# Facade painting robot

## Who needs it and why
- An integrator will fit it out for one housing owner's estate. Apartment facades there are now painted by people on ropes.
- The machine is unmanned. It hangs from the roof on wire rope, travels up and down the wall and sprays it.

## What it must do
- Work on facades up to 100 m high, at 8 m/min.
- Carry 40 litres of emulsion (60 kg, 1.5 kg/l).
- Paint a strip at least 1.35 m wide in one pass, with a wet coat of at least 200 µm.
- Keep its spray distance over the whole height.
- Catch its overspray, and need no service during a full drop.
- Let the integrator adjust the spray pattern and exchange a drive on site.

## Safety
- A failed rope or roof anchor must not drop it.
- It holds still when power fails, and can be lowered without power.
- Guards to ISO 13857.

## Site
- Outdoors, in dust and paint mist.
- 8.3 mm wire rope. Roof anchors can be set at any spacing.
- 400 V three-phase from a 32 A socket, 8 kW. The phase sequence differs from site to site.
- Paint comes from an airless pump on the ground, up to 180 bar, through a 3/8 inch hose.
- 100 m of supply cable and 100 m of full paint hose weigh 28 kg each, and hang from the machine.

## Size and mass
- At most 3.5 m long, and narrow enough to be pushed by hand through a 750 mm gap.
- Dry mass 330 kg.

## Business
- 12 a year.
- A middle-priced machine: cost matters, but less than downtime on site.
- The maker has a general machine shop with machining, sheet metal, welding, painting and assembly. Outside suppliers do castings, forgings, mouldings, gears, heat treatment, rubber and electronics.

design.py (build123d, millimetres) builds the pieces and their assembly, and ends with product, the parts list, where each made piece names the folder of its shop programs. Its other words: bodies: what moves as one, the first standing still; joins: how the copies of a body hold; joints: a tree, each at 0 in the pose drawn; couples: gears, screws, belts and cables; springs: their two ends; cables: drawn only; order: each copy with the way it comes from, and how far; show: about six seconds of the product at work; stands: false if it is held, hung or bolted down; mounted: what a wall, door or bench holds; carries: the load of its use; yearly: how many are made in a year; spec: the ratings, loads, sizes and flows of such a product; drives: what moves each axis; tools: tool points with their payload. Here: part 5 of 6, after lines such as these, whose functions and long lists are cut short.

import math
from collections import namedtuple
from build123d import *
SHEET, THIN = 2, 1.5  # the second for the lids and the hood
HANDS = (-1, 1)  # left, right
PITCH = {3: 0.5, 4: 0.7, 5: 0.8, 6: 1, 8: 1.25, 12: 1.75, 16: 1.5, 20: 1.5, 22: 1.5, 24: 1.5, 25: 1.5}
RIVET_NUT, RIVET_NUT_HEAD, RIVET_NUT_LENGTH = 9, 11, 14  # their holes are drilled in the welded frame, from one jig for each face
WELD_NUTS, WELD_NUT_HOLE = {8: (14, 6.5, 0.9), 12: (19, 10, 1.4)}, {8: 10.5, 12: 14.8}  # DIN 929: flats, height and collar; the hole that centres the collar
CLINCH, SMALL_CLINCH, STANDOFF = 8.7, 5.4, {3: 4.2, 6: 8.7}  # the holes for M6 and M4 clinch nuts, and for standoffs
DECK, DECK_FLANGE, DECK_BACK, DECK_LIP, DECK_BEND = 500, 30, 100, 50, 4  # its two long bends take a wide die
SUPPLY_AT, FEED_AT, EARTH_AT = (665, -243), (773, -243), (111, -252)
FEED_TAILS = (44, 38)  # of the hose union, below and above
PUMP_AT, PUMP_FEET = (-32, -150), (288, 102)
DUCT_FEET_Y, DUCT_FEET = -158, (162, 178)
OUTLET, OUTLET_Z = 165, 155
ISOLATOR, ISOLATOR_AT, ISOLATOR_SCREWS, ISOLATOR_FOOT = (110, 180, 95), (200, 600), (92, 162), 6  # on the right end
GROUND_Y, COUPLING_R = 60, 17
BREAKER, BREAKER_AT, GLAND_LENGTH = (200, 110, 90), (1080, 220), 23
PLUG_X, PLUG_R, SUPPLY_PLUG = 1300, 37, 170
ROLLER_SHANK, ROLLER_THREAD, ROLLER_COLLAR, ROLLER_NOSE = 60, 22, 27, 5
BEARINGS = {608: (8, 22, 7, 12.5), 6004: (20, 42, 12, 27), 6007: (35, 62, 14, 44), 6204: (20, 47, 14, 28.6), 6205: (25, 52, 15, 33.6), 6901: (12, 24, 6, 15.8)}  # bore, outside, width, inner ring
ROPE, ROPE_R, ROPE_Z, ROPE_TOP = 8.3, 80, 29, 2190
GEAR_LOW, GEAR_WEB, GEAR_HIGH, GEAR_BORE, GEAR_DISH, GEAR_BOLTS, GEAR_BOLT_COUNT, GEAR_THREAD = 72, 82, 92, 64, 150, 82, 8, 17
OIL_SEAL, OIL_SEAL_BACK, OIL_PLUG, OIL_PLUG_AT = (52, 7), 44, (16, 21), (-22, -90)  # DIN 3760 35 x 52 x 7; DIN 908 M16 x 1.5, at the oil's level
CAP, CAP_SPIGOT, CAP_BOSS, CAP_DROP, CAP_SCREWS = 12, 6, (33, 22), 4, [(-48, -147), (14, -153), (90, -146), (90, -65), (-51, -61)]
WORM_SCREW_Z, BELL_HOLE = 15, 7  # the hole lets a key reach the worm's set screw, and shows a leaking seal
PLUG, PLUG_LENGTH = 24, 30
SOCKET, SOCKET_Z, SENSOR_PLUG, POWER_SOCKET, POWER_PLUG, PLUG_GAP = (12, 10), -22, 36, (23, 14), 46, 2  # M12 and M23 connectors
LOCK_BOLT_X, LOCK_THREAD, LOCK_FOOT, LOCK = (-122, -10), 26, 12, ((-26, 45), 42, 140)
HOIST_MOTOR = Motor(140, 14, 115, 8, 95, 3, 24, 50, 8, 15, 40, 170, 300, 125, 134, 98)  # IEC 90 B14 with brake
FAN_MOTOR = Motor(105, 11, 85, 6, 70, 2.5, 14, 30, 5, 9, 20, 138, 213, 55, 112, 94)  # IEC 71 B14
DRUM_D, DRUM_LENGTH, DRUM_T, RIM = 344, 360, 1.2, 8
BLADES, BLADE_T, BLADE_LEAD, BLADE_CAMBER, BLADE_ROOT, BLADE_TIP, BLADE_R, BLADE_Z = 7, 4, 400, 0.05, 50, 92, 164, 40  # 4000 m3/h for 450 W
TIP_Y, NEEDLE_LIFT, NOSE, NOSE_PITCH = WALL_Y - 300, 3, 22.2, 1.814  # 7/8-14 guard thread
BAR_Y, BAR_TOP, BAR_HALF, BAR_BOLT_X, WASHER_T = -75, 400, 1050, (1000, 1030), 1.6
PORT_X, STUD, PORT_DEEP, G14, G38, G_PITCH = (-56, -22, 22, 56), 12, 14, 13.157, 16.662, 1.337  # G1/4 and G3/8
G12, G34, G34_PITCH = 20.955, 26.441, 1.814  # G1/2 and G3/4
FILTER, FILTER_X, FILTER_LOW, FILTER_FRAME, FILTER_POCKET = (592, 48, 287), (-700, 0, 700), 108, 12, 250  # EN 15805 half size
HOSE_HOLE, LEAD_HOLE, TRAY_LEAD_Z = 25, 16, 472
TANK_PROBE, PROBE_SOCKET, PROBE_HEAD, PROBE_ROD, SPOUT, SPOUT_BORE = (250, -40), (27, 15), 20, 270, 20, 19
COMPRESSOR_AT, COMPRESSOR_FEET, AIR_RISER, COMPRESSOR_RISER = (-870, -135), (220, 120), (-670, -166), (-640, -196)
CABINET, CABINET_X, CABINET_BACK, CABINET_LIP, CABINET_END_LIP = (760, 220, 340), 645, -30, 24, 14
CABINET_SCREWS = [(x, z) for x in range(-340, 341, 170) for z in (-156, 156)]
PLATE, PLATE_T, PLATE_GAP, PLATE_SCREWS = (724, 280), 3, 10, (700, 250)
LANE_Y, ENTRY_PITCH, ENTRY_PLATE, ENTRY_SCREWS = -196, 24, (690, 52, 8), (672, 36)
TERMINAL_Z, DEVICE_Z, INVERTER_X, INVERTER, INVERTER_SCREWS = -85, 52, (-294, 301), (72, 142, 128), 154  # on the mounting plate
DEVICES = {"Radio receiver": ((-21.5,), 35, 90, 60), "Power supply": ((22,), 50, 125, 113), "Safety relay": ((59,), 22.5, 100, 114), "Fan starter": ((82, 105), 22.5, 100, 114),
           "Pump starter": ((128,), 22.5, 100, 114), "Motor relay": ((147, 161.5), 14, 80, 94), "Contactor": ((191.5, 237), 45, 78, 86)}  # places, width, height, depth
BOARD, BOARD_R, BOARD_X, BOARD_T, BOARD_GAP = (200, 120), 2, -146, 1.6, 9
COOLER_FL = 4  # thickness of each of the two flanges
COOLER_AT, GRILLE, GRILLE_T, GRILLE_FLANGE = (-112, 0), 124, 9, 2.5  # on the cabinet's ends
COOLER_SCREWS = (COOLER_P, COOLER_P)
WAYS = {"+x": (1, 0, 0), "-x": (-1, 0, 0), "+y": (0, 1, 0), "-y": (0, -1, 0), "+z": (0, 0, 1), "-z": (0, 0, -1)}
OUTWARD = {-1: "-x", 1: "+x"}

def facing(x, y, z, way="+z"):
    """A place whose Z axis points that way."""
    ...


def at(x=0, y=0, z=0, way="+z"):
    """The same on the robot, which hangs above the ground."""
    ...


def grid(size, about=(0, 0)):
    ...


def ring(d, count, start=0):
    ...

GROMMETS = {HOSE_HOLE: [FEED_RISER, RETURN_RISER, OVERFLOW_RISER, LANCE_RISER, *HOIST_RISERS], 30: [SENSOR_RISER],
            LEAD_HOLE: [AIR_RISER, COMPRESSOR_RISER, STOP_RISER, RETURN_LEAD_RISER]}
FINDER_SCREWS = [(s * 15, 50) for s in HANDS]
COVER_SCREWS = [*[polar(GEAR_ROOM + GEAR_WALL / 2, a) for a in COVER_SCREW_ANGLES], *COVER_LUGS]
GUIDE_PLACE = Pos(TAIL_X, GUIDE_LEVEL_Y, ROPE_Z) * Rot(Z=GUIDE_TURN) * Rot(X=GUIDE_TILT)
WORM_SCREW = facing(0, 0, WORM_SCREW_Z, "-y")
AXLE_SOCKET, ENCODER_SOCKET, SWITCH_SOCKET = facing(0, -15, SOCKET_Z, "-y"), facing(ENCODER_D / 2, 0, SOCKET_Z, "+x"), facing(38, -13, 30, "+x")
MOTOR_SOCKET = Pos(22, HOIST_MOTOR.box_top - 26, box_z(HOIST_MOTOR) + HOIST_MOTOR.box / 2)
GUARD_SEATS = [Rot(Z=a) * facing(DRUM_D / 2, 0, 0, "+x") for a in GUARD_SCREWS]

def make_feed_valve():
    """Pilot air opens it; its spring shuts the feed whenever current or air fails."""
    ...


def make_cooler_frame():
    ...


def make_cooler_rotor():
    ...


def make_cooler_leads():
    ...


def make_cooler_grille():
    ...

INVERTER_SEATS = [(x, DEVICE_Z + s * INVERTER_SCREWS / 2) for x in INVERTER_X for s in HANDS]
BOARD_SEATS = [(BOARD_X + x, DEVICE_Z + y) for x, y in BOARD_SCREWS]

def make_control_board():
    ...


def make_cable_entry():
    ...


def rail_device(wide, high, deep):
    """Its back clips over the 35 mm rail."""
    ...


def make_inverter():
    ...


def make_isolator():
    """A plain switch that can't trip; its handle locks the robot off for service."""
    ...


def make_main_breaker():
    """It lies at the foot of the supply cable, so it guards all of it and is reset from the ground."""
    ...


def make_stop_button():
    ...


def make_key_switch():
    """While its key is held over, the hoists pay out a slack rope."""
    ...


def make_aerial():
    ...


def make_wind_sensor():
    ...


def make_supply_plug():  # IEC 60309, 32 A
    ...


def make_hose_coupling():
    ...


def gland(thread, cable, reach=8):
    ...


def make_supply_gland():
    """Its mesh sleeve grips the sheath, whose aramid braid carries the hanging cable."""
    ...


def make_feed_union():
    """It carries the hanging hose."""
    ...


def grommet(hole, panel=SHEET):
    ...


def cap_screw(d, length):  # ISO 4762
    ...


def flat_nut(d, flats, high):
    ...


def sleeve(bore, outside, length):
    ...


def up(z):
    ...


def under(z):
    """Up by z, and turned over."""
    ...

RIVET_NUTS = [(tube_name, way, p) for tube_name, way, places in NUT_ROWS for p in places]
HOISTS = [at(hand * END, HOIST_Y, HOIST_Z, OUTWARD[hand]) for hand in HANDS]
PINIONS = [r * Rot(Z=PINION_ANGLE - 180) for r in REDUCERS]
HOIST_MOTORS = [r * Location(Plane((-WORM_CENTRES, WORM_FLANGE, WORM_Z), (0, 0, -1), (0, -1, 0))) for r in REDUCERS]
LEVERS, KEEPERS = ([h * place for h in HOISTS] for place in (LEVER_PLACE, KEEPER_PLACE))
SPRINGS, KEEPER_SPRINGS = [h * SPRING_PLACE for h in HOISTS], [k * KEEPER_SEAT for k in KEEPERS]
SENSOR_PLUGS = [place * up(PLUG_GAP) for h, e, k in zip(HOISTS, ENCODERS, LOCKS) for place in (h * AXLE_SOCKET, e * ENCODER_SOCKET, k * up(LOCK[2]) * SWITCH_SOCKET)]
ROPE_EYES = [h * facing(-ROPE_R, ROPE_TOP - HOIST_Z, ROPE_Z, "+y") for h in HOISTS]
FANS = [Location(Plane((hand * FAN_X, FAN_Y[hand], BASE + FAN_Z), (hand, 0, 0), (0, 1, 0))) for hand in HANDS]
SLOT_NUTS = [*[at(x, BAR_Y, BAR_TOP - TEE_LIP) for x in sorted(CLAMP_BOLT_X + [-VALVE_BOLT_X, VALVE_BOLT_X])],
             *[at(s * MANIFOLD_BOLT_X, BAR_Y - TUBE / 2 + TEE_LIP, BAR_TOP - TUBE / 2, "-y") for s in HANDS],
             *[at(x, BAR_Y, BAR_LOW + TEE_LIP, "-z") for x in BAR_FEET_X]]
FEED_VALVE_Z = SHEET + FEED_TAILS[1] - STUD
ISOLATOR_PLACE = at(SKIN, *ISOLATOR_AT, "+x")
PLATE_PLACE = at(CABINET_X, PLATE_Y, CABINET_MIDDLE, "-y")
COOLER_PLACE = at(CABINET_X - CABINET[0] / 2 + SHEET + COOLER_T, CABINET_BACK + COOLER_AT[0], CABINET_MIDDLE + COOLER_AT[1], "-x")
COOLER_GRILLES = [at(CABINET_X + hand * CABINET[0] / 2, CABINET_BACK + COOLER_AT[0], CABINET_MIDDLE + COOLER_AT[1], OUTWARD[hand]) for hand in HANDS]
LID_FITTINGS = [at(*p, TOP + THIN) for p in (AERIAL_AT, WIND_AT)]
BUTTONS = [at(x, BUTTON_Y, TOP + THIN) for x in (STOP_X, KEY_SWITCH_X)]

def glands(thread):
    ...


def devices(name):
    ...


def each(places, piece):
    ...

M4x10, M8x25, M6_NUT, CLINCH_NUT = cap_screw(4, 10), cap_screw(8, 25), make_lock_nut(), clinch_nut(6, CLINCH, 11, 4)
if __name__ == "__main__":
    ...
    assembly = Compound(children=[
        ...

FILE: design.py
        *each(devices("Power supply"), rail_device(*DEVICES["Power supply"][1:])),  # Power supply
        *each(devices("Safety relay"), rail_device(*DEVICES["Safety relay"][1:])),  # Safety relay
        *each(devices("Fan starter"), rail_device(*DEVICES["Fan starter"][1:])),  # Fan starter
        *each(devices("Pump starter"), rail_device(*DEVICES["Pump starter"][1:])),  # Pump starter
        *each(devices("Motor relay"), rail_device(*DEVICES["Motor relay"][1:])),  # Motor relay

        *each(devices("Contactor"), rail_device(*DEVICES["Contactor"][1:])),  # Contactor
        *each([PLATE_PLACE * Pos(x, DEVICE_Z) for x in INVERTER_X], make_inverter()),  # Inverter
        *each([PLATE_PLACE * Pos(*p, 3) for p in INVERTER_SEATS], cap_screw(4, 8)),  # Inverter screw
        *each([PLATE_PLACE * Pos(*p, -PLATE_T) for p in BOARD_SEATS], sleeve(3, STANDOFF[3], PLATE_T + BOARD_GAP)),  # Board standoff
        PLATE_PLACE * Pos(BOARD_X, DEVICE_Z, BOARD_GAP) * make_control_board(),  # Control board-1
        *each([PLATE_PLACE * Pos(*p, BOARD_GAP + BOARD_T) for p in BOARD_SEATS], cap_screw(3, 8)),  # Board screw
        COOLER_PLACE * make_cooler_frame(),  # Cooler frame-1
        COOLER_PLACE * make_cooler_rotor(),  # Cooler rotor-1
        COOLER_PLACE * make_cooler_leads(),  # Cooler leads-1
        *each(COOLER_GRILLES, make_cooler_grille()),  # Cooler grille
        *each([g * Pos(*p, GRILLE_FLANGE) for g in COOLER_GRILLES for p in grid(COOLER_SCREWS)], cap_screw(4, 12)),  # Cooler screw
        *each([g * Pos(*p) * under(-SHEET - fan) for g, fan in zip(COOLER_GRILLES, (COOLER_FL, 0)) for p in grid(COOLER_SCREWS)], flat_nut(4, 7, 3.2)),  # Cooler nut
        at(CABINET_X, LANE_Y, DECK + SHEET) * make_cable_entry(),  # Cable entry-1
        *each([at(*p, DECK, "-z") for p in grid(ENTRY_SCREWS, (CABINET_X, LANE_Y))], M4x10),  # Entry screw

        *each(glands(20), gland(20, 9)),  # Motor gland
        *each(glands(16), gland(16, 8)),  # Small gland
        at(*SUPPLY_AT, 0, "-z") * make_supply_gland(),  # Supply gland-1
        at(*SUPPLY_AT, SHEET) * flat_nut(25, 32, 6),  # Gland nut-1
        at(*FEED_AT, SHEET) * make_feed_union(),  # Feed union-1
        at(*FEED_AT, 0, "-z") * flat_nut(22, 27, 7),  # Union nut-1
        at(*FEED_AT, FEED_VALVE_Z) * make_feed_valve(),  # Feed valve-1
        *each([at(*p, DECK) for p in GROMMETS[LEAD_HOLE]], grommet(LEAD_HOLE)),  # Small grommet
        *each([at(*p, DECK) for p in GROMMETS[HOSE_HOLE]], grommet(HOSE_HOLE)),  # Hose grommet
        *each([at(*p, DECK) for p in GROMMETS[30]], grommet(30)),  # Large grommet
        ISOLATOR_PLACE * make_isolator(),  # Isolator-1
        *each([ISOLATOR_PLACE * Pos(*p, ISOLATOR_FOOT) for p in grid(ISOLATOR_SCREWS)], cap_screw(4, 16)),  # Isolator screw
        BUTTONS[0] * make_stop_button(),  # Stop button-1
        BUTTONS[1] * make_key_switch(),  # Key switch-1
        *each([p * under(-THIN) for p in BUTTONS], flat_nut(22, 26, 6)),  # Button nut
        LID_FITTINGS[0] * make_aerial(),  # Aerial-1
        LID_FITTINGS[1] * make_wind_sensor(),  # Wind sensor-1
        *each([p * under(-THIN) for p in LID_FITTINGS], flat_nut(16, 22, 5)),  # Lid nut
        Pos(*BREAKER_AT) * make_main_breaker(),  # Main breaker-1
        facing(PLUG_X + SUPPLY_PLUG, BREAKER_AT[1], PLUG_R, "-x") * make_supply_plug(),  # Supply plug-1
        facing(FEED_AT[0], GROUND_Y + 70, COUPLING_R, "-y") * make_hose_coupling(),  # Hose coupling-1
    ])


# ---------------------------------------------------------------- Pieces


def made(material, finish, *names):
    return {name: {"folder": name.lower().replace(" ", "_"), "material": material, "finish": finish} for name in names}


def standard(size, *names, finish="zinc steel"):
    return {name: {"bought": size, "finish": finish} for name in names}


def unit(what, material, finish, grams, *threads):
    return {"bought": what, "material": material, "finish": finish, "grams": grams, **({"threads": list(threads)} if threads else {})}


def thread(d, start, end, male=False, pitch=None):
    return {"male": male, "d": d, "pitch": pitch or PITCH[d], "from": list(start), "to": list(end)}


def socket_thread(place, size=SOCKET):
    return thread(size[0], place.position, (place * up(size[1])).position, True, 1)


def tapped_at(d, places, start, end):
    return [thread(d, (*p, start), (*p, end)) for p in places]


YELLOW, GREY, ORANGE, BLUE_GREY, WINDER_GREY = "#e0ac12 paint", "#45474c paint", "#d8691c paint", "#8fa1b3 paint", "#9a9ea0 paint"
HOIST_MOTOR_NAME = "IEC brake motor 90S B14, 1.1 kW, 1420 rpm, 400 V, spring brake 16 N m 24 V with hand release, centrifugal brake, hexagon 6 in the shaft's back end, M23 socket"
FAN_MOTOR_NAME = "IEC induction motor 71 B14, 0.55 kW, 2800 rpm, 400 V"
REDUCER_NAME = "worm reducer gear set size 63, 25:1, right-hand: ground worm with hollow input 24, bronze wheel with keyed bore 25"
CASTOR_NAME = "swivel castor with side brake, 125 x 37 PU, plate 100 x 85, 200 kg"
GUN_NAME = "automatic airless spray gun, 280 bar, air cylinder actuator 6 bar, spring closed"
DUCT_NAME = "duct fan 160 mm with motor, 230 V 70 W, self-resetting thermal protector, 550 m3/h, with two guards, inlet flange and a foot with M6 inserts"
COOLER_NAME = "axial fan 120 x 120 x 25, 24 V, 135 m3/h"
ENCODER_NAME = "incremental rotary encoder 40 mm, 1000 pulses, 5 V, shaft 8, 40 N radial, M12 socket, IP67"
IMPELLER_NAME = "axial impeller 328 mm, seven twisted blades in a die-cast hub, keyed bore 14, balanced"
PIECES = {
    **made("mild steel S235", YELLOW, "Floor", "Rail", "Top rear rail", "Cross rail", "Front post", "Middle post", "Rear post", "Post sleeve", "Left stirrup",
           "Right stirrup", "Castor pad", "Deck", "Cable comb", "Bar bracket", "Finder bracket"),
    **{f"{side} outer panel": {"folder": "outer_panel", "material": "aluminium 5052-H32", "finish": YELLOW} for side in ("Left", "Right")},
    **made("aluminium 5052-H32", YELLOW, "Left end panel", "Right end panel"),
    **made("aluminium 5052-H32", GREY, "Front band", "Left end band", "Right end band", "Left lid", "Right lid"),
    **made("aluminium 5052-H32", "aluminium", "Hood", "Hood side", "Hood flange", "Plenum", "Filter box", "Drain tray", "Tray bridge", "Mounting plate"),
    **made("aluminium 5052-H32", "light grey paint", "Cabinet shell", "Cabinet end", "Cabinet cover"),
    **made("aluminium A356", WINDER_GREY, "Hoist case", "Gear case", "Hoist cover", "Worm cap"),
    **made("aluminium 6061-T6", WINDER_GREY, "Motor flange"),
    **made("aluminium 6061-T6", "anodised aluminium", "Gun clamp", "Measuring wheel", "Keeper", "Lock arm", "Fairlead"),
    **made("aluminium 6061-T6", YELLOW, "Tail guide"),
    **made("aluminium 6063-T6", "anodised aluminium", "Gun bar"),
    **made("alloy steel 42CrMo4", "steel", "Sheave gear", "Pinion shaft"),
    **made("alloy steel 42CrMo4", "blackened steel", "Sheave", "Rope guide", "Pinch roller"),
    **made("wear steel 450 HB", "blackened steel", "Rope stripper"),
    **made("steel C45", "blackened steel", "Pressure lever", "Lever pin", "Pinch pin"),
    "Roller axle": {**made("steel C45", "zinc steel", "Roller axle")["Roller axle"], "threads": [thread(12, (0, 0, -ROLLER_SHANK), (0, 0, ROLLER_THREAD - ROLLER_SHANK), True)]},
    **made("steel DC01", ORANGE, "Fan drum"),
    **made("mild steel S235", ORANGE, "Fan rim", "Fan foot", "Foot web", "Motor spider"),
    **made("stainless steel 304", "stainless steel", "Paint tank", "Tank side", "Tank bottom", "Filler neck", "Manifold", "Tail tube", "Keeper spring"),
    **made("phosphor bronze", "bronze", "Rope bush"),
    **made("spring steel", "blackened steel", "Lever spring"),
    **made("foam", "black rubber", "Cabinet gasket", "Slot cover", "Duct collar"),
    **made("FR4", "green", "Control board"),
    **standard("ISO7380 M6x10", "End screw", "Return pump screw", "Tank screw"),
    **standard("ISO7380 M6x10", "Floor screw", finish="blackened steel"),
    **standard("ISO7380 M6x12", "Deck screw", "Cabinet screw", "Plate screw", "Earth screw", "Hood screw"),
    **standard("ISO7380 M6x16", "Band screw", "Panel screw", "Lid screw", "Brush screw", finish="blackened steel"),
    **standard("ISO7380 M6x16", "Stripper screw"),
    **standard("ISO7380 M5x8", "Guard screw"),
    **standard("ISO7380 M4x6", "Rail screw"),
    **standard("ISO4762 M3x8", "Board screw"),
    **standard("ISO4762 M4x8", "Inverter screw"),
    **standard("ISO4762 M4x10", "Finder screw", "Entry screw"),
    **standard("ISO4762 M4x12", "Encoder screw", "Switch screw", "Cooler screw"),
    **standard("ISO4762 M4x16", "Isolator screw"),
    **standard("ISO4762 M5x12", "Hub screw"),
    **standard("ISO4762 M6x12", "Fan motor screw"),
    **standard("ISO4762 M6x16", "Bar bolt", "Axle screw"),
    **standard("ISO4762 M6x20", "Valve bolt", "Cover screw", "Cap screw"),
    **standard("ISO4762 M6x25", "Handle screw"),
    **standard("ISO4762 M6x40", "Flange screw"),
    **standard("ISO4762 M6x50", "Manifold bolt", "Tail guide screw"),
    **standard("ISO4762 M6x70", "Clamp bolt"),
    **standard("ISO4762 M8x25", "Case screw", "Gear bolt"),
    **standard("ISO4017 M8x12", "Castor bolt"),
    **standard("ISO4017 M8x20", "Foot bolt", "Motor bolt"),
    **standard("ISO4017 M12x35", "Lock bolt"),
    **standard("ISO4017 M12x65", "Arm bolt"),
    **standard("ISO4017 M12x75", "Long lock bolt"),
    **standard("ISO4017 M12x90", "Hoist bolt"),
    **standard("ISO4026 M4x6", "Set screw"),
    **standard("ISO4026 M6x6", "Worm screw"),
    **standard("ISO4026 M6x16", "Guide screw"),
    **standard("ISO7040 M6", "Handle nut", "Earth nut"),
    **standard("ISO4032 M4", "Cooler nut"),
    **standard("ISO4035 M24x1.5", "Plug nut"),
    **standard("ISO7089 M6", "Bar washer"),
    **standard("ISO7089 M12", "Hoist washer", "Arm washer"),
    **standard("CLINCH M6", "Deck nut", "Cabinet lip nut", "Cabinet foot nut"),
    **standard("CLINCH M4", "Plate nut"),
    **standard("STANDOFF M6x10", "Plate standoff"),
    **standard("STANDOFF M3x12", "Board standoff"),
    **standard("ISO2338 6x20", "Dowel", finish="steel"),
    **standard("ISO2338 8x24", "Keeper pin", finish="steel"),
    **{f"{name} bearing {half}": {"bought": f"BEARING {size}", "finish": "steel"}
       for name, size in (("Roller", 6204), ("Sheave", 6205), ("Case", 6004), ("Cover", 6204), ("Foot", 6204), ("Pinch", 6901), ("Keeper", 608)) for half in ("inner", "outer")},
    "Rivet nut": unit("blind rivet nut M6, countersunk head, knurled, steel", "zinc steel", "zinc steel", 3.6, thread(6, (0, 0, 0), (0, 0, -RIVET_NUT_LENGTH))),
    "Axle nut": unit("serrated flange nut M12, class 8, zinc plated, DIN 6923", "zinc steel", "zinc steel", 22.3, thread(12, (0, 0, 0), (0, 0, 12))),
    "Slot nut": unit("T-slot nut for profile, slot 8, M6, drop-in with ball, steel", "mild steel", "zinc steel", 13.8, thread(6, (0, 0, 1.2), (0, 0, -6.4))),
    "Axle shim": unit("supporting ring DIN 988 S 25 x 35 x 2", "spring steel", "steel", 7.4),
    "Pinch shim": unit("shim ring 12 x 18 x 1, steel, DIN 988", "steel strip, cold rolled", "steel", 1.1),
    "Keeper shim": unit("shim ring 8 x 14 x 1, steel, DIN 988", "steel strip, cold rolled", "steel", 0.8),
    "Weld nut": unit("weld nut DIN 929 M8", "mild steel S235", ORANGE, 6, *tapped_at(8, [(0, 0)], -WELD_NUTS[8][2], WELD_NUTS[8][1])),
    "Hoist nut": unit("weld nut DIN 929 M12", "mild steel S235", YELLOW, 15, *tapped_at(12, [(0, 0)], -WELD_NUTS[12][2], WELD_NUTS[12][1])),
    "Shaft seal": unit("rotary shaft seal 100 x 120 x 12, type A, nbr", "rubber NBR", "black rubber", 91.2),
    "Oil seal": unit("rotary shaft seal 35 x 52 x 7, type A, nbr", "rubber NBR", "black rubber", 16),
    "End cap": unit("gearbox end cap 37 x 5, steel cup covered in nbr", "rubber NBR", "black rubber", 8),
    "Wave washer": {**unit("wave spring washer for bearing 6004, 41.6 x 35 x 0.5, 75 N", "spring steel", "blackened steel", 1.6), "flexible": True},
    "Grease nipple": unit("cone-head lubricating nipple M6 x 1", "zinc steel", "zinc steel", 3.1, thread(6, (0, 0, 0), (0, 0, -5.5), True)),
    "Sheave axle": unit("load pin 25 mm, 10 kN, 24 V, 0 to 10 V with overload and slack contacts, M12 socket, IP67", "stainless steel", "stainless steel", 600, socket_thread(AXLE_SOCKET)),
    "Sensor plug": unit("M12 shielded cable plug, keyed, IP67", "zinc", "black paint", 25, thread(SOCKET[0], (0, 0, 0), (0, 0, SOCKET[1] - PLUG_GAP), pitch=1)),
    "Motor plug": unit("M23 power cable plug, keyed, 630 V 20 A, IP67", "zinc", "black paint", 90, thread(POWER_SOCKET[0], (0, 0, 0), (0, 0, POWER_SOCKET[1] - PLUG_GAP), pitch=1)),
    "Impeller hub": unit(IMPELLER_NAME, "aluminium", "aluminium", 580),
    "Impeller blade": unit(IMPELLER_NAME, "PA6-GF30", "black plastic", 40),
    "Gasket spacer": unit("distance ring 6.4 x 10 x 4", "brass", "nickel", 1.6),
    "Handle washer": unit("large washer 6.4 x 18 x 1.6", "zinc steel", "zinc steel", 2.8),
    "Hood washer": unit("heavy large washer 6.4 x 25 x 3", "zinc steel", "zinc steel", 10.8),
    "Hub washer": unit("large washer 5.3 x 20 x 2", "zinc steel", "zinc steel", 4.5),
    "Stop pin": unit("slotted spring pin ISO 8752 10 x 40, heavy duty", "spring steel", "blackened steel", 14.5),
    "Circlip": unit("shaft circlip DIN 471 20 x 1.2", "spring steel", "blackened steel", 1.5),
    "Key": unit("parallel key DIN6885 A 8 x 7 x 50", "steel C45", "steel", 21),
    "Spring plug": unit("flat-point socket set screw M24 x 1.5 x 30, DIN 913", "zinc steel", "zinc steel", 85, thread(PLUG, (0, 0, 0), (0, 0, PLUG_LENGTH), True)),
    "Long brush": unit("strip brush in F holder with three backing clips, 2192 long", "aluminium", "black", 655),
    "Top brush": unit("short strip brush in F holder, 2192 long", "aluminium", "black", 560),
    "Side brush": unit("strip brush in F holder, 814 long", "aluminium", "black", 240),
    "Castor plate": unit(CASTOR_NAME, "zinc steel", "zinc steel", 290),
    "Castor fork": unit(CASTOR_NAME, "zinc steel", "zinc steel", 560),
    "Castor wheel": unit(CASTOR_NAME, "polyurethane", "#6e3a3a plastic", 360),
    "Wall roller": unit("polyurethane load roller 90 x 70, bearing seats 47", "polyurethane", "#1f3358 plastic", 450),
    **{f"Input bearing {half}": unit("deep groove ball bearing 6007, 35 x 62 x 14", "bearing steel 100Cr6", "steel", grams) for half, grams in (("inner", 55), ("outer", 100))},
    "Oil plug": unit("screw plug DIN 908 M16 x 1.5 with captive seal", "zinc steel", "zinc steel", 22, thread(OIL_PLUG[0], (0, 0, 0), (0, 0, -12), True)),
    "Worm wheel": unit(REDUCER_NAME, "phosphor bronze", "bronze", 1650),
    "Worm": unit(REDUCER_NAME, "steel", "steel", 830, thread(6, (0, -BEARINGS[6007][0] / 2, WORM_SCREW_Z), (0, -HOIST_MOTOR.shaft / 2, WORM_SCREW_Z))),
    "Hoist motor": unit(HOIST_MOTOR_NAME, "aluminium", "#b4bec6 paint", 8500, *tapped_at(8, ring(HOIST_MOTOR.bolts, 4, 45), 0, -18), socket_thread(MOTOR_SOCKET, POWER_SOCKET)),
    "Hoist rotor": unit(HOIST_MOTOR_NAME, "steel", "steel", 4000),
    "Hoist brake": unit(HOIST_MOTOR_NAME, "steel", "blackened steel", 3100),
    "Hoist cowl": unit(HOIST_MOTOR_NAME, "mild steel S235", BLUE_GREY, 700),
    "Encoder": unit(ENCODER_NAME, "aluminium", "black paint", 90, socket_thread(ENCODER_SOCKET)),
    "Encoder shaft": unit(ENCODER_NAME, "stainless steel", "steel", 20),
    "Safety lock": unit("fall-arrest lock for 8.3 mm rope, 500 kg, trips on overspeed or 3 degrees of tilt", "steel", WINDER_GREY, 3500, *tapped_at(4, [(16, 0), (32, 0)], LOCK[2], LOCK[2] - 12)),
    "Limit switch": unit("roller lever limit switch, 2 staggered NC, 24 V, IP67, 60 degrees of overtravel, M12 socket", "zinc", "black paint", 90, socket_thread(SWITCH_SOCKET)),
    "Rope eye": unit("swaged rope eye with thimble, 8.3 mm rope", "zinc steel", "zinc steel", 400),
    "Safety rope eye": unit("swaged rope eye with thimble and limit striker, 8.3 mm rope", "zinc steel", "zinc steel", 620),
    "Tail weight": unit("ballast bag for 10 kg of sand, with ring and 8 mm wire rope clip", "PVC-coated polyester", "black plastic", 250),  # sold empty, and filled on site
    "Fan motor": unit(FAN_MOTOR_NAME, "aluminium", "dark grey paint", 4300, *tapped_at(6, ring(FAN_MOTOR.bolts, 4, 45), 0, -15)),
    "Fan rotor": unit(FAN_MOTOR_NAME, "steel", "steel", 1500, thread(5, (0, 0, FAN_MOTOR.shaft_length), (0, 0, FAN_MOTOR.shaft_length - 14))),
    "Fan cowl": unit(FAN_MOTOR_NAME, "mild steel S235", "grey paint", 250),
    "Fan guard": unit("wire finger guard for a 340 mm fan drum, 7.5 mm slots", "mild steel S235", "black paint", 625,
                      *[thread(5, (seat * up(-DRUM_T)).position, (seat * up(-DRUM_T - 6)).position) for seat in GUARD_SEATS]),
    "Fan handle": unit("bow handle, 170 between holes", "PA6-GF30", "black plastic", 130),
    "Filter cassette": unit("pleated paint-stop filter cassette 592 x 287 x 48 in a card frame, 18 kg/m2", "felt", "white", 450),
    "Duct fan": unit(DUCT_NAME, "PP", "dark grey plastic", 1400, *[thread(6, (x, SHEET - OUTLET_Z, z), (x, SHEET - OUTLET_Z + 8, z)) for x, z in grid(DUCT_FEET, (0, -DUCT_FEET_Y))]),
    "Duct motor": unit(DUCT_NAME, "aluminium", "aluminium", 1000),
    "Duct rotor": unit(DUCT_NAME, "aluminium", "aluminium", 350),
    "Suction sensor": unit("air pressure transmitter 0 to -500 Pa, 24 V, RS-485, M16 nose, IP65", "PA6", "grey plastic", 70, thread(16, (0, 0, 0), (0, 0, -12), True)),
    "Return pump": unit("peristaltic pump 2 l/min with gear motor, 230 V 40 W, self-resetting thermal protector, IP55", "aluminium", "grey paint", 1800),
    "Suction lance": unit("suction lance 20 mm with hose end", "PP", "grey plastic", 15),
    "Tray switch": unit("capacitive level switch 20 mm, 24 V, NC, IP68", "PP", "white plastic", 40),
    "Spray gun": unit(GUN_NAME, "stainless steel", "stainless steel", 900, thread(NOSE, (0, 0, -17), (0, 0, -32), True, NOSE_PITCH)),
    "Gun needle": unit(GUN_NAME, "stainless steel", "steel", 70),
    "Nozzle": unit("reversible airless tip 917 (0.017 inch) in its guard, 7/8-14", "aluminium", "orange plastic", 65, thread(NOSE, (0, 0, -28), (0, 0, -17), pitch=NOSE_PITCH)),
    "Outlet nipple": unit("hose nipple G1/4 with captive FKM face seal, 350 bar", "stainless steel", "stainless steel", 35, thread(G14, (0, 0, 0), (0, 0, -STUD), True, G_PITCH)),
    "Inlet nipple": unit("hose nipple G3/8 with captive FKM face seal, 350 bar", "stainless steel", "stainless steel", 55, thread(G38, (0, 0, 0), (0, 0, -STUD), True, G_PITCH)),
    "Pressure sensor": unit("pressure transmitter 250 bar, G1/4 with face seal, 24 V, 0 to 10 V", "stainless steel", "stainless steel", 110, thread(G14, (0, 0, 0), (0, 0, -STUD), True, G_PITCH)),
    "Valve island": unit("valve island, four 3/2 solenoid valves 24 V 2 W, 6 mm push-in", "aluminium", "dark grey paint", 600),
    "Paint pump": unit("diaphragm airless pump 6 l/min at 140 bar, 207 bar at most, 400 V 2.2 kW, with inlet strainer, filter, relief valve and rubber feet", "cast iron", "#2c5aa0 paint", 40000, *tapped_at(6, grid(PUMP_FEET), 0, 12)),
    "Compressor": unit("oil-free compressor 7 bar, 3 l receiver, 230 V 250 W, with self-resetting thermal protector, pressure switch and rubber feet", "aluminium", "grey paint", 8000, *tapped_at(6, grid(COMPRESSOR_FEET), 0, 12)),
    "Tank nipple": unit("weld-on nipple G3/4 x 20", "stainless steel 304", "stainless steel", 40, thread(G34, (0, 0, 0), (0, 0, 15), True, G34_PITCH)),
    "Hose tail": unit("weld-on hose tail 13 mm", "stainless steel 304", "stainless steel", 13),
    "Probe socket": unit("weld-on half socket G1/2, EN 10241", "stainless steel 304", "stainless steel", 30, thread(G12, (0, 0, 0), (0, 0, PROBE_SOCKET[1]), pitch=G34_PITCH)),
    "Level probe": unit("capacitive level probe 270 mm with high-level switch, G1/2 with face seal, 24 V, 0 to 10 V", "stainless steel", "stainless steel", 200,
                        thread(G12, (0, 0, 0), (0, 0, -PORT_DEEP), True, G34_PITCH)),
    "Filler cap": unit("vented push-on cap for DN 100 tube", "rubber EPDM", "black rubber", 50),
    "Tank cock": unit("ball valve G3/4 with wing handle and hose end", "stainless steel", "stainless steel", 240, thread(G34, (0, 0, 0), (0, 0, -15), pitch=G34_PITCH)),
    "Feed valve": unit("air-operated paint valve G3/8, normally closed, 250 bar, with pilot solenoid valve 24 V 2 W, IP65", "stainless steel", "stainless steel", 850,
                       thread(G38, (0, 0, 0), (0, 0, STUD + 1), pitch=G_PITCH)),
    "Range finder": unit("laser range finder 100 m with inclinometer, 24 V, RS-485, IP65", "aluminium", "black paint", 380, *[thread(4, (0, y, z), (10, y, z)) for y, z in FINDER_SCREWS]),
    "Terminal rail": unit("top-hat rail 35 x 7.5, 690 long", "zinc steel", "zinc steel", 247),
    "Device rail": unit("top-hat rail 35 x 7.5, 300 long", "zinc steel", "zinc steel", 108),
    "Terminal row": unit("row of clip-on rail terminals with earth and fuse terminals, 800 V 24 A", "brass clamps in polyamide housings", "grey plastic", 1100),
    "Phase monitor": unit("phase sequence and phase loss relay 400 V, one changeover contact, rail clip", "PC", "light grey plastic", 80),
    "Radio receiver": unit("radio remote receiver 24 V, rail clip", "PC", "dark grey plastic", 160),
    "Power supply": unit("power supply 230 V to 24 V 240 W, rail clip", "aluminium", "aluminium", 700),
    "Safety relay": unit("two-channel safety relay 24 V, rail clip", "PC", "yellow plastic", 200),
    "Fan starter": unit("three-phase hybrid motor starter 400 V, overload trip 0.18 to 2.4 A, fault contact, remote reset, 24 V, rail clip", "PC", "light grey plastic", 210),
    "Pump starter": unit("three-phase hybrid motor starter 400 V, overload trip 1.5 to 9 A, fault contact, remote reset, 24 V, rail clip", "PC", "light grey plastic", 210),
    "Motor relay": unit("relay for single-phase motors to 500 W, 230 V 16 A, coil 24 V, rail clip", "PA6", "grey plastic", 70),
    "Contactor": unit("contactor 400 V 18 A, coil 24 V, rail clip", "PA6", "dark grey plastic", 400),
    "Main breaker": unit("portable in-line four-pole breaker C 20 A with earth-leakage trip 30 mA, type B, IP65", "PC", "light grey plastic", 1300),
    "Isolator": unit("enclosed four-pole switch-disconnector 400 V 25 A with lockable handle, IP65", "PC", "light grey plastic", 600),
    "Inverter": unit("frequency inverter 400 V 1.5 kW 4 A with low-leakage filter, braking resistor, brake relay and safe torque off, RS-485", "PC", "dark grey plastic", 1300),
    "Cooler frame": unit(COOLER_NAME, "pbt, glass-filled", "black plastic", 101.5),
    "Cooler rotor": unit(COOLER_NAME, "pbt, glass-filled, on a steel ring magnet", "dark grey plastic", 70),
    "Cooler leads": unit(COOLER_NAME, "copper wire in pvc", "red and black plastic", 0.18),
    "Cooler grille": unit("filter grille for a 120 mm fan, with G3 mat, IP54", "ABS", "black plastic", 35),
    "Cable entry": unit("sealing cable entry plate for 27 cables, IP65", "PA6", "black plastic", 300, *tapped_at(4, grid(ENTRY_SCREWS), 0, ENTRY_PLATE[2])),
    "Motor gland": unit("cable gland M20 x 1.5, IP68", "PA6", "black plastic", 10, thread(20, (0, 0, 0), (0, 0, -8), True)),
    "Small gland": unit("cable gland M16 x 1.5, IP68", "PA6", "black plastic", 7, thread(16, (0, 0, 0), (0, 0, -8), True)),
    "Supply gland": unit("cable gland M25 x 1.5 with steel mesh support grip, 1.5 kN, IP68", "brass", "blackened steel", 90, thread(25, (0, 0, 0), (0, 0, -10), True)),
    "Gland nut": unit("locknut M25 x 1.5", "brass", "nickel", 20, thread(25, (0, 0, 0), (0, 0, 6))),
    "Feed union": unit("bulkhead union M22 x 1.5 for swaged 3/8 inch hoses, 350 bar", "stainless steel", "stainless steel", 130, thread(22, (0, 0, 0), (0, 0, -14), True),
                       thread(G38, (0, 0, FEED_TAILS[1]), (0, 0, FEED_TAILS[1] - STUD - 2), True, G_PITCH)),
    "Union nut": unit("bulkhead nut M22 x 1.5", "stainless steel", "stainless steel", 14, thread(22, (0, 0, 0), (0, 0, 7))),
    "Earth lug": unit("crimp cable lug, 6 mm eye, 2.5 mm2", "copper", "zinc steel", 1.6),
    "Earth washer": unit("toothed contact washer 6.4 x 11 x 0.7, which bites through paint", "spring steel", "zinc steel", 0.3),
    "Drum grommet": unit("rubber grommet 16 x 10, panel 1.2", "rubber", "black rubber", 1.2),
    **{name: unit(f"rubber grommet 16 x 10, panel {t}", "rubber", "black rubber", 1.4) for name, t in (("Small grommet", SHEET), ("Lead grommet", THIN))},
    **{name: unit(f"rubber grommet 25 x 19, panel {t}", "rubber", "black rubber", 2.3) for name, t in (("Hose grommet", SHEET), ("Hood grommet", THIN))},
    "Large grommet": unit("rubber grommet 30 x 24, panel 2", "rubber", "black rubber", 2.8),
    "Stop button": unit("emergency stop button 22 mm, 40 mm head, twist release, 2 NC", "PA6", "red plastic", 50, thread(22, (0, 0, 0), (0, 0, -14), True)),
    "Key switch": unit("panel key switch 22 mm, 2 positions, spring return, 2 NO, IP65", "zinc", "black plastic", 70, thread(22, (0, 0, 0), (0, 0, -14), True)),
    "Button nut": unit("fixing ring M22 x 1.5", "PA6", "grey plastic", 1.5, thread(22, (0, 0, 0), (0, 0, 6))),
    "Aerial": unit("whip aerial 433 MHz, M16 base", "ABS", "black plastic", 50, thread(16, (0, 0, 0), (0, 0, -12), True)),
    "Wind sensor": unit("ultrasonic wind sensor 24 V, 0 to 10 V, M16 base", "ABS", "white plastic", 250, thread(16, (0, 0, 0), (0, 0, -12), True)),
    **{name: unit("locknut M16 x 1.5", "brass", "nickel", 9, thread(16, (0, 0, 0), (0, 0, 5))) for name in ("Lid nut", "Sensor nut")},
    "Supply plug": unit("CEE phase-reversing plug 400 V 32 A, five pins, IP44", "PA6", "red plastic", 280),
    "Hose coupling": unit("airless hose coupling 3/8 inch, 350 bar", "stainless steel", "stainless steel", 300),
}

# ---------------------------------------------------------------- Order of assembly
# Screws without a lock nut go in with medium threadlocker. Hoses and cables are laid before the panels close, and the ropes are fed in after.


def copies(name, count, part=0):
    """That many copies in a row; part 1 is the next as many."""
    return [f"{name}-{part * count + k + 1}" for k in range(count)]


def put(names, way=None, travel=60):
    step = {"put": [names] if isinstance(names, str) else list(names)}
    if isinstance(way, list):
        return {**step, "path": way}
    return {**step, "from": list(WAYS[way] if isinstance(way, str) else way), "travel": travel} if way else step


def group(name, steps, way, travel=60):
    return [{"group": name, "steps": steps}, put("@" + name, way, travel)]


def way_of(place):
    return tuple(round(v, 6) for v in Plane(place).z_dir)


def bearing(name, number):
    return [f"{name} bearing inner-{number}", f"{name} bearing outer-{number}"]

def hoist_steps(k, hand):
    out, back, side = OUTWARD[hand], OUTWARD[-hand], SIDES[k]
    one = lambda *names: [f"{name}-{k + 1}" for name in names]
    off_the_rope, off_the_tail, shims = way_of(LEVERS[k] * facing(0, 0, 0, "+y")), way_of(KEEPER_SPRINGS[k]), copies("Pinch shim", 3, k)
    roller = [put(one("Pinch roller")), put(bearing("Pinch", 2 * k + 1), back, 15), put(shims[1], out, 15), put(bearing("Pinch", 2 * k + 2), out, 15)]
    pinion = [put(one("Pinion shaft")), put(bearing("Case", k + 1), back, 20), put(one("Key"), way_of(PINIONS[k] * facing(0, 0, 0, "+x")), 10)]
    gearing = [  # the worm is wound down through the wheel's teeth, and pressed into its lower bearing while a tube backs the inner ring from below
        put(one("Hoist cover")), put(f"Oil seal-{2 * k + 1}", out, 90), put(bearing("Foot", k + 1), "+z", 120), *group(f"{side} pinion", pinion, back, 170),
        put(one("Worm wheel"), out, 90), put(bearing("Cover", k + 1), out, 20),
        *group(f"{side} worm", [put(one("Worm")), put(bearing("Input", k + 1), "+z", 60)], "+z", 120), put(one("End cap"), "-z", 15),
        *group(f"{side} motor flange", [put(one("Motor flange")), put(f"Oil seal-{2 * k + 2}", "+z", 35)], "+z", 50), put(copies("Flange screw", 4, k), "+z", 60),
        put(one("Worm cap"), out, 20), put(copies("Cap screw", len(CAP_SCREWS), k), out, 30), put(one("Oil plug"), out, 20)]
    return [
        put(one("Hoist case")), put(one("Rope bush"), "+z", 30), put([*copies("Dowel", 2, 2 * k), *one("Stop pin")], out, 60),
        put(one("Encoder", "Encoder shaft"), back, 50), put(copies("Encoder screw", 2, k), back, 20),
        put(one("Measuring wheel"), out, 70), put(one("Set screw"), "-z", 70),
        put(one("Sheave axle"), back, 110), put(copies("Axle screw", 2, k), back, 20), put(f"Axle shim-{2 * k + 1}", out, 100),
        *group(f"{side} sheave", [put(one("Sheave")), put(bearing("Sheave", 2 * k + 1), back, 20), put(bearing("Sheave", 2 * k + 2), out, 20),
                                  put(one("Rope stripper"), "+z", 40)], out, 100),
        put(copies("Stripper screw", 2, k), out, 50), put(one("Rope guide"), way_of(HOISTS[k] * GUIDE_PLACE), 90),
        *group(f"{side} lever", [put(one("Pressure lever")), *group(f"{side} pinch roller", roller, off_the_rope, 50), put(shims[::2], off_the_rope, 50),
                                 put(one("Pinch pin"), out, 30)], [[4 * v for v in off_the_rope], [80 * hand, 0, 0]]),
        *group(f"{side} keeper", [put(one("Keeper")), put(bearing("Keeper", k + 1), off_the_tail, 30), put(copies("Keeper shim", 2, k), off_the_tail, 30),
                                  put(one("Keeper pin"), out, 30), put(one("Keeper spring"), off_the_tail, 20)], out, 60),
        put(copies("Lever pin", 2, k), out, 70),
        *group(f"{side} gear case", [put(one("Gear case")), put(one("Shaft seal"), out, 50), put(copies("Dowel", 2, 2 * k + 1), out, 20)], out, 60),
        put(copies("Case screw", 4, k), out, 30), put(copies("Guide screw", 3, k)[:2], out, 30),
        put(one("Sheave gear"), out, 40), put(copies("Gear bolt", GEAR_BOLT_COUNT, k), out, 40), put(f"Axle shim-{2 * k + 2}", out, 20), put(one("Wave washer"), out, 60),
        *group(f"{side} gearing", gearing, out, 60),
        put(copies("Cover screw", len(COVER_SCREWS), k), out, 30), put(one("Grease nipple"), out, 10),
        put(one("Lever spring"), "+z", 110), put(one("Spring plug"), "+z", 35), put(one("Plug nut"), "+z", 25),
        *group(f"{side} lock arm", [put(one("Lock arm")), put(one("Fairlead"), "+z", 45), put([f"Rope bush-{k + 3}", f"Rope bush-{k + 5}"], "+z", 30)], "+z", 20),
        put(one("Arm washer"), "+z", 10), put(one("Arm bolt"), "+z", 75),
        put(one("Safety lock"), "+z", 20), put(one("Lock bolt", "Long lock bolt"), "+z", 85),
        put(one("Limit switch"), "+z", 20), put(copies("Switch screw", 2, k), "+z", 15),
        put(one("Hoist motor", "Hoist rotor", "Hoist brake", "Hoist cowl"), "+z", 60),
        *[put([f"Motor bolt-{4 * k + j}" for j in pair], [[0, 0, -21], [0, 300 * s * hand, 0]]) for pair, s in (((3, 4), -1), ((1, 2), 1))],
        put(one("Worm screw"), way_of(HOIST_MOTORS[k] * WORM_SCREW), 40),
    ]


def fan_steps(k, hand):
    out, back = OUTWARD[hand], OUTWARD[-hand]
    one = lambda *names: [f"{name}-{k + 1}" for name in names]
    feet = [step for j, way in enumerate(("-y", "+y")) for step in group(f"{SIDES[k]} fan foot {j + 1}", [
        put(f"Fan foot-{2 * k + j + 1}"), put([f"Weld nut-{4 * k + j + 1 + 2 * i}" for i in (0, 1)], out, 20), put(f"Foot web-{2 * k + j + 1}", way, 20)], back, 120)]
    return [
        put(one("Fan drum")), put(f"Fan rim-{2 * k + 1}", "-y", 20), put(f"Fan rim-{2 * k + 2}", "+y", 20), put(one("Motor spider"), "+y", 130), *feet,
        put(one("Fan handle"), out, 20), put(copies("Handle screw", 2, k), out, 70), put(copies("Handle washer", 2, k), back, 20),
        put(copies("Handle nut", 2, k), back, 20), put(one("Drum grommet"), back, 10),
        put(one("Fan motor", "Fan rotor", "Fan cowl"), "-y", 320), put(copies("Fan motor screw", 4, k), "+y", 20),
        put([*one("Impeller hub"), *copies("Impeller blade", BLADES, k)], "+y", 120), put(one("Hub washer"), "+y", 80), put(one("Hub screw"), "+y", 90),
        put(f"Fan guard-{2 * k + 1}", "-y", 30), put(f"Fan guard-{2 * k + 2}", "+y", 30),
        *[put([f"Guard screw-{6 * k + 3 * i + j + 1}" for i in (0, 1)], way_of(FANS[k] * seat), 12) for j, seat in enumerate(GUARD_SEATS)],
    ]


def end_steps(k, hand):
    out, back, side = OUTWARD[hand], OUTWARD[-hand], SIDES[k]
    inside = [[-80 * hand, 0, 0], [0, 700, 0]]
    return [
        put(f"{side.title()} end panel-1", out), put(f"{side.title()} end band-1", out), put(f"Earth washer-{k + 3}", out, 15),
        put(copies("End screw", 8, k), out, 15), put([f"Motor gland-{k + 1}", *copies("Small gland", 2, k)], out, 15),
        *group(f"{side} fan", fan_steps(k, hand), out), put(copies("Foot bolt", 4, k), inside),
        *group(f"{side} hoist", hoist_steps(k, hand), out), put(copies("Hoist washer", 4, k), out, 50), put(copies("Hoist bolt", 4, k), out, 100),
        put(f"Tail tube-{k + 1}", "-z", 520), put(f"Guide screw-{3 * k + 3}", out, 40), put(f"Motor plug-{k + 1}", "-z", 15),
        *[put(f"Sensor plug-{j + 1}", [[12 * v for v in way_of(SENSOR_PLUGS[j])], inside[0], [0, 0, 500]]) for j in (3 * k, 3 * k + 1)],
        put(f"Sensor plug-{3 * k + 3}", way_of(SENSOR_PLUGS[3 * k + 2]), 12),
        *group(f"{side} tail guide", [put(f"Tail guide-{k + 1}"), put(f"Rope bush-{k + 7}", "+z", 30)], out, 20), put(copies("Tail guide screw", 2, k), out, 60),
    ]


def roller_steps(k):
    out, back = OUTWARD[HANDS[k // 2]], OUTWARD[-HANDS[k // 2]]
    return [
        put(f"Roller axle-{k + 1}", out, 70), put(f"Axle nut-{k + 1}", back, 25),
        *group(f"roller {k + 1}", [put(f"Wall roller-{k + 1}"), put(bearing("Roller", 2 * k + 1), back, 20), put(bearing("Roller", 2 * k + 2), out, 20)], out, 90),
        put(f"Circlip-{k + 1}", out, 10),
    ]


def earth_steps(n, outside, inside):
    return [put(f"Earth screw-{n}", outside, 20), *[put(f"Earth {name}-{n}", inside, 20) for name in ("washer", "lug", "nut")]]


SIDES = ("left", "right")
RAIL_DEVICES = [name for kind, (places, *_) in DEVICES.items() for name in copies(kind, len(places))]
CABINET_STEPS = [
    put("Cabinet shell-1"), put(copies("Cabinet lip nut", len(CABINET_SCREWS)), "+y", 10), put(copies("Cabinet foot nut", 4), "+z", 10), put(copies("Plate standoff", 4), "+y", 15),
    put("Cabinet end-1", "-x", 20), put("Cabinet end-2", "+x", 20), put("Cable entry-1", [[0, 0, 40], [0, -120, 0]]), put(copies("Entry screw", 4), "-z", 15),
    *group("switchgear", [
        put("Mounting plate-1"), put(copies("Board standoff", 6), "+y", 15), put(copies("Plate nut", 10), "+y", 10),
        put(["Terminal rail-1", "Device rail-1"], "-y", 20), put(copies("Rail screw", 6), "-y", 15),
        put("Terminal row-1", "+x", 700), put("Phase monitor-1", "+x", 30), *[put(name, "+x", 450) for name in RAIL_DEVICES],
        put(copies("Inverter", 2), "-y", 20), put(copies("Inverter screw", 4), "-y", 15), put("Control board-1", "-y", 20), put(copies("Board screw", 6), "-y", 15)], "-y", 240),
    put(copies("Plate screw", 4), "-y", 20), put(["Cooler frame-1", "Cooler rotor-1", "Cooler leads-1"], [[CABINET_END_LIP, 0, 0], [0, -200, 0]]),
    *[step for k, hand in enumerate(HANDS) for step in (put(f"Cooler grille-{k + 1}", OUTWARD[hand], 15), put(copies("Cooler screw", 4, k), OUTWARD[hand], 15))],
    *[put(copies("Cooler nut", 4, k)[j::2], [[-13 * hand, 0, 0], [0, 0, 25 * s], [0, -220, 0]]) for k, hand in enumerate(HANDS) for j, s in enumerate(HANDS)],
    *group("cabinet cover", [put("Cabinet cover-1"), put("Cabinet gasket-1", "+y", 20), put(copies("Gasket spacer", len(CABINET_SCREWS)), "+y", 20), *earth_steps(2, "-y", "+y")], "-y", 30),
    put(copies("Cabinet screw", len(CABINET_SCREWS)), "-y", 20),
]
GUN_BAR_STEPS = [
    put("Gun bar-1"), *[put(f"Slot nut-{k + 1}", "+x", BAR_HALF + 20 - round(p.position.X)) for k, p in enumerate(SLOT_NUTS)],
    put(copies("Gun clamp", 4), "+z", 20), *[put([f"Spray gun-{k}", f"Gun needle-{k}"], "-y", 140) for k in range(1, 5)], put(copies("Clamp bolt", 8), "+z", 80),
    put("Valve island-1", "+z", 20), put(copies("Valve bolt", 2), "+z", 70),
    *group("manifold", [put("Manifold-1"), put(copies("Outlet nipple", 4), "-z", 15), put("Inlet nipple-1", "+x", 15), put("Pressure sensor-1", "-x", 15)], "-y", 40),
    put(copies("Manifold bolt", 2), "-y", 100), put(copies("Slot cover", 4), "+y", 30),
]
DECK_GROMMETS = [*copies("Small grommet", len(GROMMETS[LEAD_HOLE])), *copies("Hose grommet", len(GROMMETS[HOSE_HOLE])), "Large grommet-1"]
HOOD_STEPS = [
    put("Hood-1"), put("Plenum-1", "+y"), put("Drain tray-1", "-z", 70), put("Hood side-1", "-x"), put("Hood side-2", "+x"), put(copies("Hood flange", 2), "+y"),
    put("Tray bridge-1", "+z"), put(copies("Filter box", 3), "+y"), put(copies("Hood grommet", 5), "+z", 10), put("Lead grommet-1", "-y", 10),
    put(["Suction lance-1", "Tray switch-1"], "+z"), put("Suction sensor-1", "-y", 15), put("Sensor nut-1", "+y", 15), put(copies("Duct collar", 2), "-y"),
]
TANK_STEPS = [
    put("Paint tank-1"), put(["Filler neck-1", "Probe socket-1"], "+z", 20), put(copies("Hose tail", 4), "+x", 20), put("Tank side-1", "-y"), put("Tank side-2", "+y"),
    put("Tank bottom-1", "-z"), put("Tank nipple-1", "-z", 20), put("Level probe-1", "+z", PROBE_ROD + 10),
]
OVER_THE_SILL = [[0, 0, 45], [0, 700, 0]]
ANCHORED = [*copies("Rope eye", 2), *copies("Safety rope eye", 2)]
ORDER = [
    put("Floor-1"), put(copies("Rail", 2), "+z"), put(copies("Cross rail", 4), "+z"), put(copies("Castor pad", 4), "-z"), put("Finder bracket-1", "+z"),
    put([*copies("Front post", 2), "Middle post-1", *copies("Rear post", 2)], "+z"), *[put(copies("Post sleeve", 2, k), OUTWARD[hand]) for k, hand in enumerate(HANDS)],
    put("Left stirrup-1", "-x"), put("Right stirrup-1", "+x"),
    put("Bar bracket-1", "+x"), put("Bar bracket-2", "-x"),
    *group("deck", [put("Deck-1"), put(copies("Cable comb", 3), "-z"), put(copies("Deck nut", 4), "-y", 10), put(copies("Deck nut", 12)[4:], "-z", 10)], "+z", 560),
    *[put(copies("Hoist nut", 4, k), [[-80 * hand, 0, 0], [0, 700, 0]]) for k, hand in enumerate(HANDS)],
    put(["Rail-3", "Top rear rail-1"], "+z"), put(copies("Cross rail", 7)[4:], "+z"),
    *[put([f"Rivet nut-{k + 1}" for k, nut in enumerate(RIVET_NUTS) if nut[1] == way], way, 20) for way in ("-y", "+z", "+y")],
    *[put([f"Castor plate-{k}", f"Castor fork-{k}", f"Castor wheel-{k}"], "-z") for k in range(1, 5)],
    *[put(copies("Castor bolt", 16)[j::2], [[0, 0, -13], [0, 140 * s, 0], [0, 0, -200]]) for j, s in enumerate(HANDS)],
    put("Supply gland-1", "-z", 15), put("Gland nut-1", "+z", 15), put("Feed union-1", [[0, 0, 90], [0, 700, 0]]), put("Union nut-1", "-z", 50), put("Feed valve-1", "+z", 20),
    *earth_steps(1, "-z", "+z"), put(DECK_GROMMETS, "+z", 10),
    *[step for k, hand in enumerate(HANDS) for step in end_steps(k, hand)], put("Isolator-1", "+x", 20), put(copies("Isolator screw", 4), "+x", 110),
    *[step for k in range(4) for step in roller_steps(k)],
    put("Range finder-1", OVER_THE_SILL), put(copies("Finder screw", 2), "-x", 15), put("Paint pump-1", OVER_THE_SILL),
    *[put([f"Duct fan-{k}", f"Duct motor-{k}", f"Duct rotor-{k}"], OVER_THE_SILL) for k in (1, 2)], put(copies("Floor screw", 12), "-z", 15),
    put("Return pump-1", "+z", 420), put(copies("Return pump screw", 4), "+z", 15),
    *group("tank", TANK_STEPS, [[0, 0, SPOUT + 4], [-200, 0, 0], [0, 0, 450]]), put(copies("Tank screw", 4), "+z", 15), put("Tank cock-1", "-z", 20),
    put("Compressor-1", [[0, 0, 5], [0, -400, 0]]), *group("cabinet", CABINET_STEPS, [[0, 0, 8], [0, -400, 0]]), put(copies("Deck screw", 8), [[0, 0, -60], [0, 700, 0]]),
    *group("gun bar", GUN_BAR_STEPS, "+y", 520), put(copies("Bar washer", 4), "-z", 60), put(copies("Bar bolt", 4), "-z", 60),
    *group("hood", HOOD_STEPS, "+y", 400), put(copies("Hood washer", 4), "+y", 15), put(copies("Hood screw", 4), "+y", 15),
    put(copies("Nozzle", 4), "+y", 20), put(copies("Filter cassette", 3), [[0, 0, FILTER_POCKET + 5], [0, 400, 0]]),
    put(["Long brush-1", "Top brush-1"], "+y"), put(copies("Side brush", 2), "+y"), put(copies("Brush screw", 22), "+y", 20),
    put("Left lid-1", "+z", 130), *group("right lid", [put("Right lid-1"), put(["Aerial-1", "Wind sensor-1"], "+z", 15), put(copies("Lid nut", 2), "-z", 15),
                                                       put(["Stop button-1", "Key switch-1"], "+z", 50), put(copies("Button nut", 2), "-z", 50)], "+z", 130),
    put(copies("Lid screw", 16), "+z", 20), put("Filler cap-1", "+z", 20),
    *[put(f"{side.title()} outer panel-1", [[0, 0, -20], [0, -60, 0]]) for side in SIDES], put(copies("Panel screw", 4), "-y", 20),
    put(copies("Front band", 2), "-y"), put(copies("Band screw", 8), "-y", 20),
    put(ANCHORED, "+z"), put(copies("Tail weight", 2), "-y"), put(["Main breaker-1", "Supply plug-1", "Hose coupling-1"], "+z"),
]


def placed(steps):
    return [name for step in steps for name in (placed(step["steps"]) if "group" in step else step["put"]) if name[0] != "@"]


# ---------------------------------------------------------------- Bodies, joints and joins

# The body "roof" is all that stays where it is: the rope eyes on their anchors, the safety ropes' weights, and the breaker, plug and coupling on the ground
BODIES = {"roof": [*ANCHORED, *copies("Tail weight", 2), "Main breaker-1", "Supply plug-1", "Hose coupling-1"], "chassis": []}
JOINTS, COUPLES, DRIVES, JOINS = [], [], [], []


def hinge(name, place, members, on="chassis", **more):
    BODIES[name] = members
    JOINTS.append({"name": name, "type": "hinge", "on": on, "moves": name, "at": list(place.position), "axis": list(way_of(place)), **more})


def join(how, base, *names):
    JOINS.extend([name, base, how] for name in names)


CLIMB = math.radians(ROPE_R)  # mm of rope for a degree of the sheave
# The chassis has 100 m of rope and hangs 1.1 m under the strikers. Each hoist carries half of it, and unequal turns trim its roll within 3 degrees;
JOINTS.append({"name": "lift", "type": "cord", "on": "roof", "moves": "chassis", "at": list(ROPE_EYES[0].position), "axis": [0, 0, -1], "range": [-1100, 98900]})
COUPLES.append({"follows": "lift", "drive": "left hoist", "ratio": -CLIMB, "drum": "Sheave-1"})
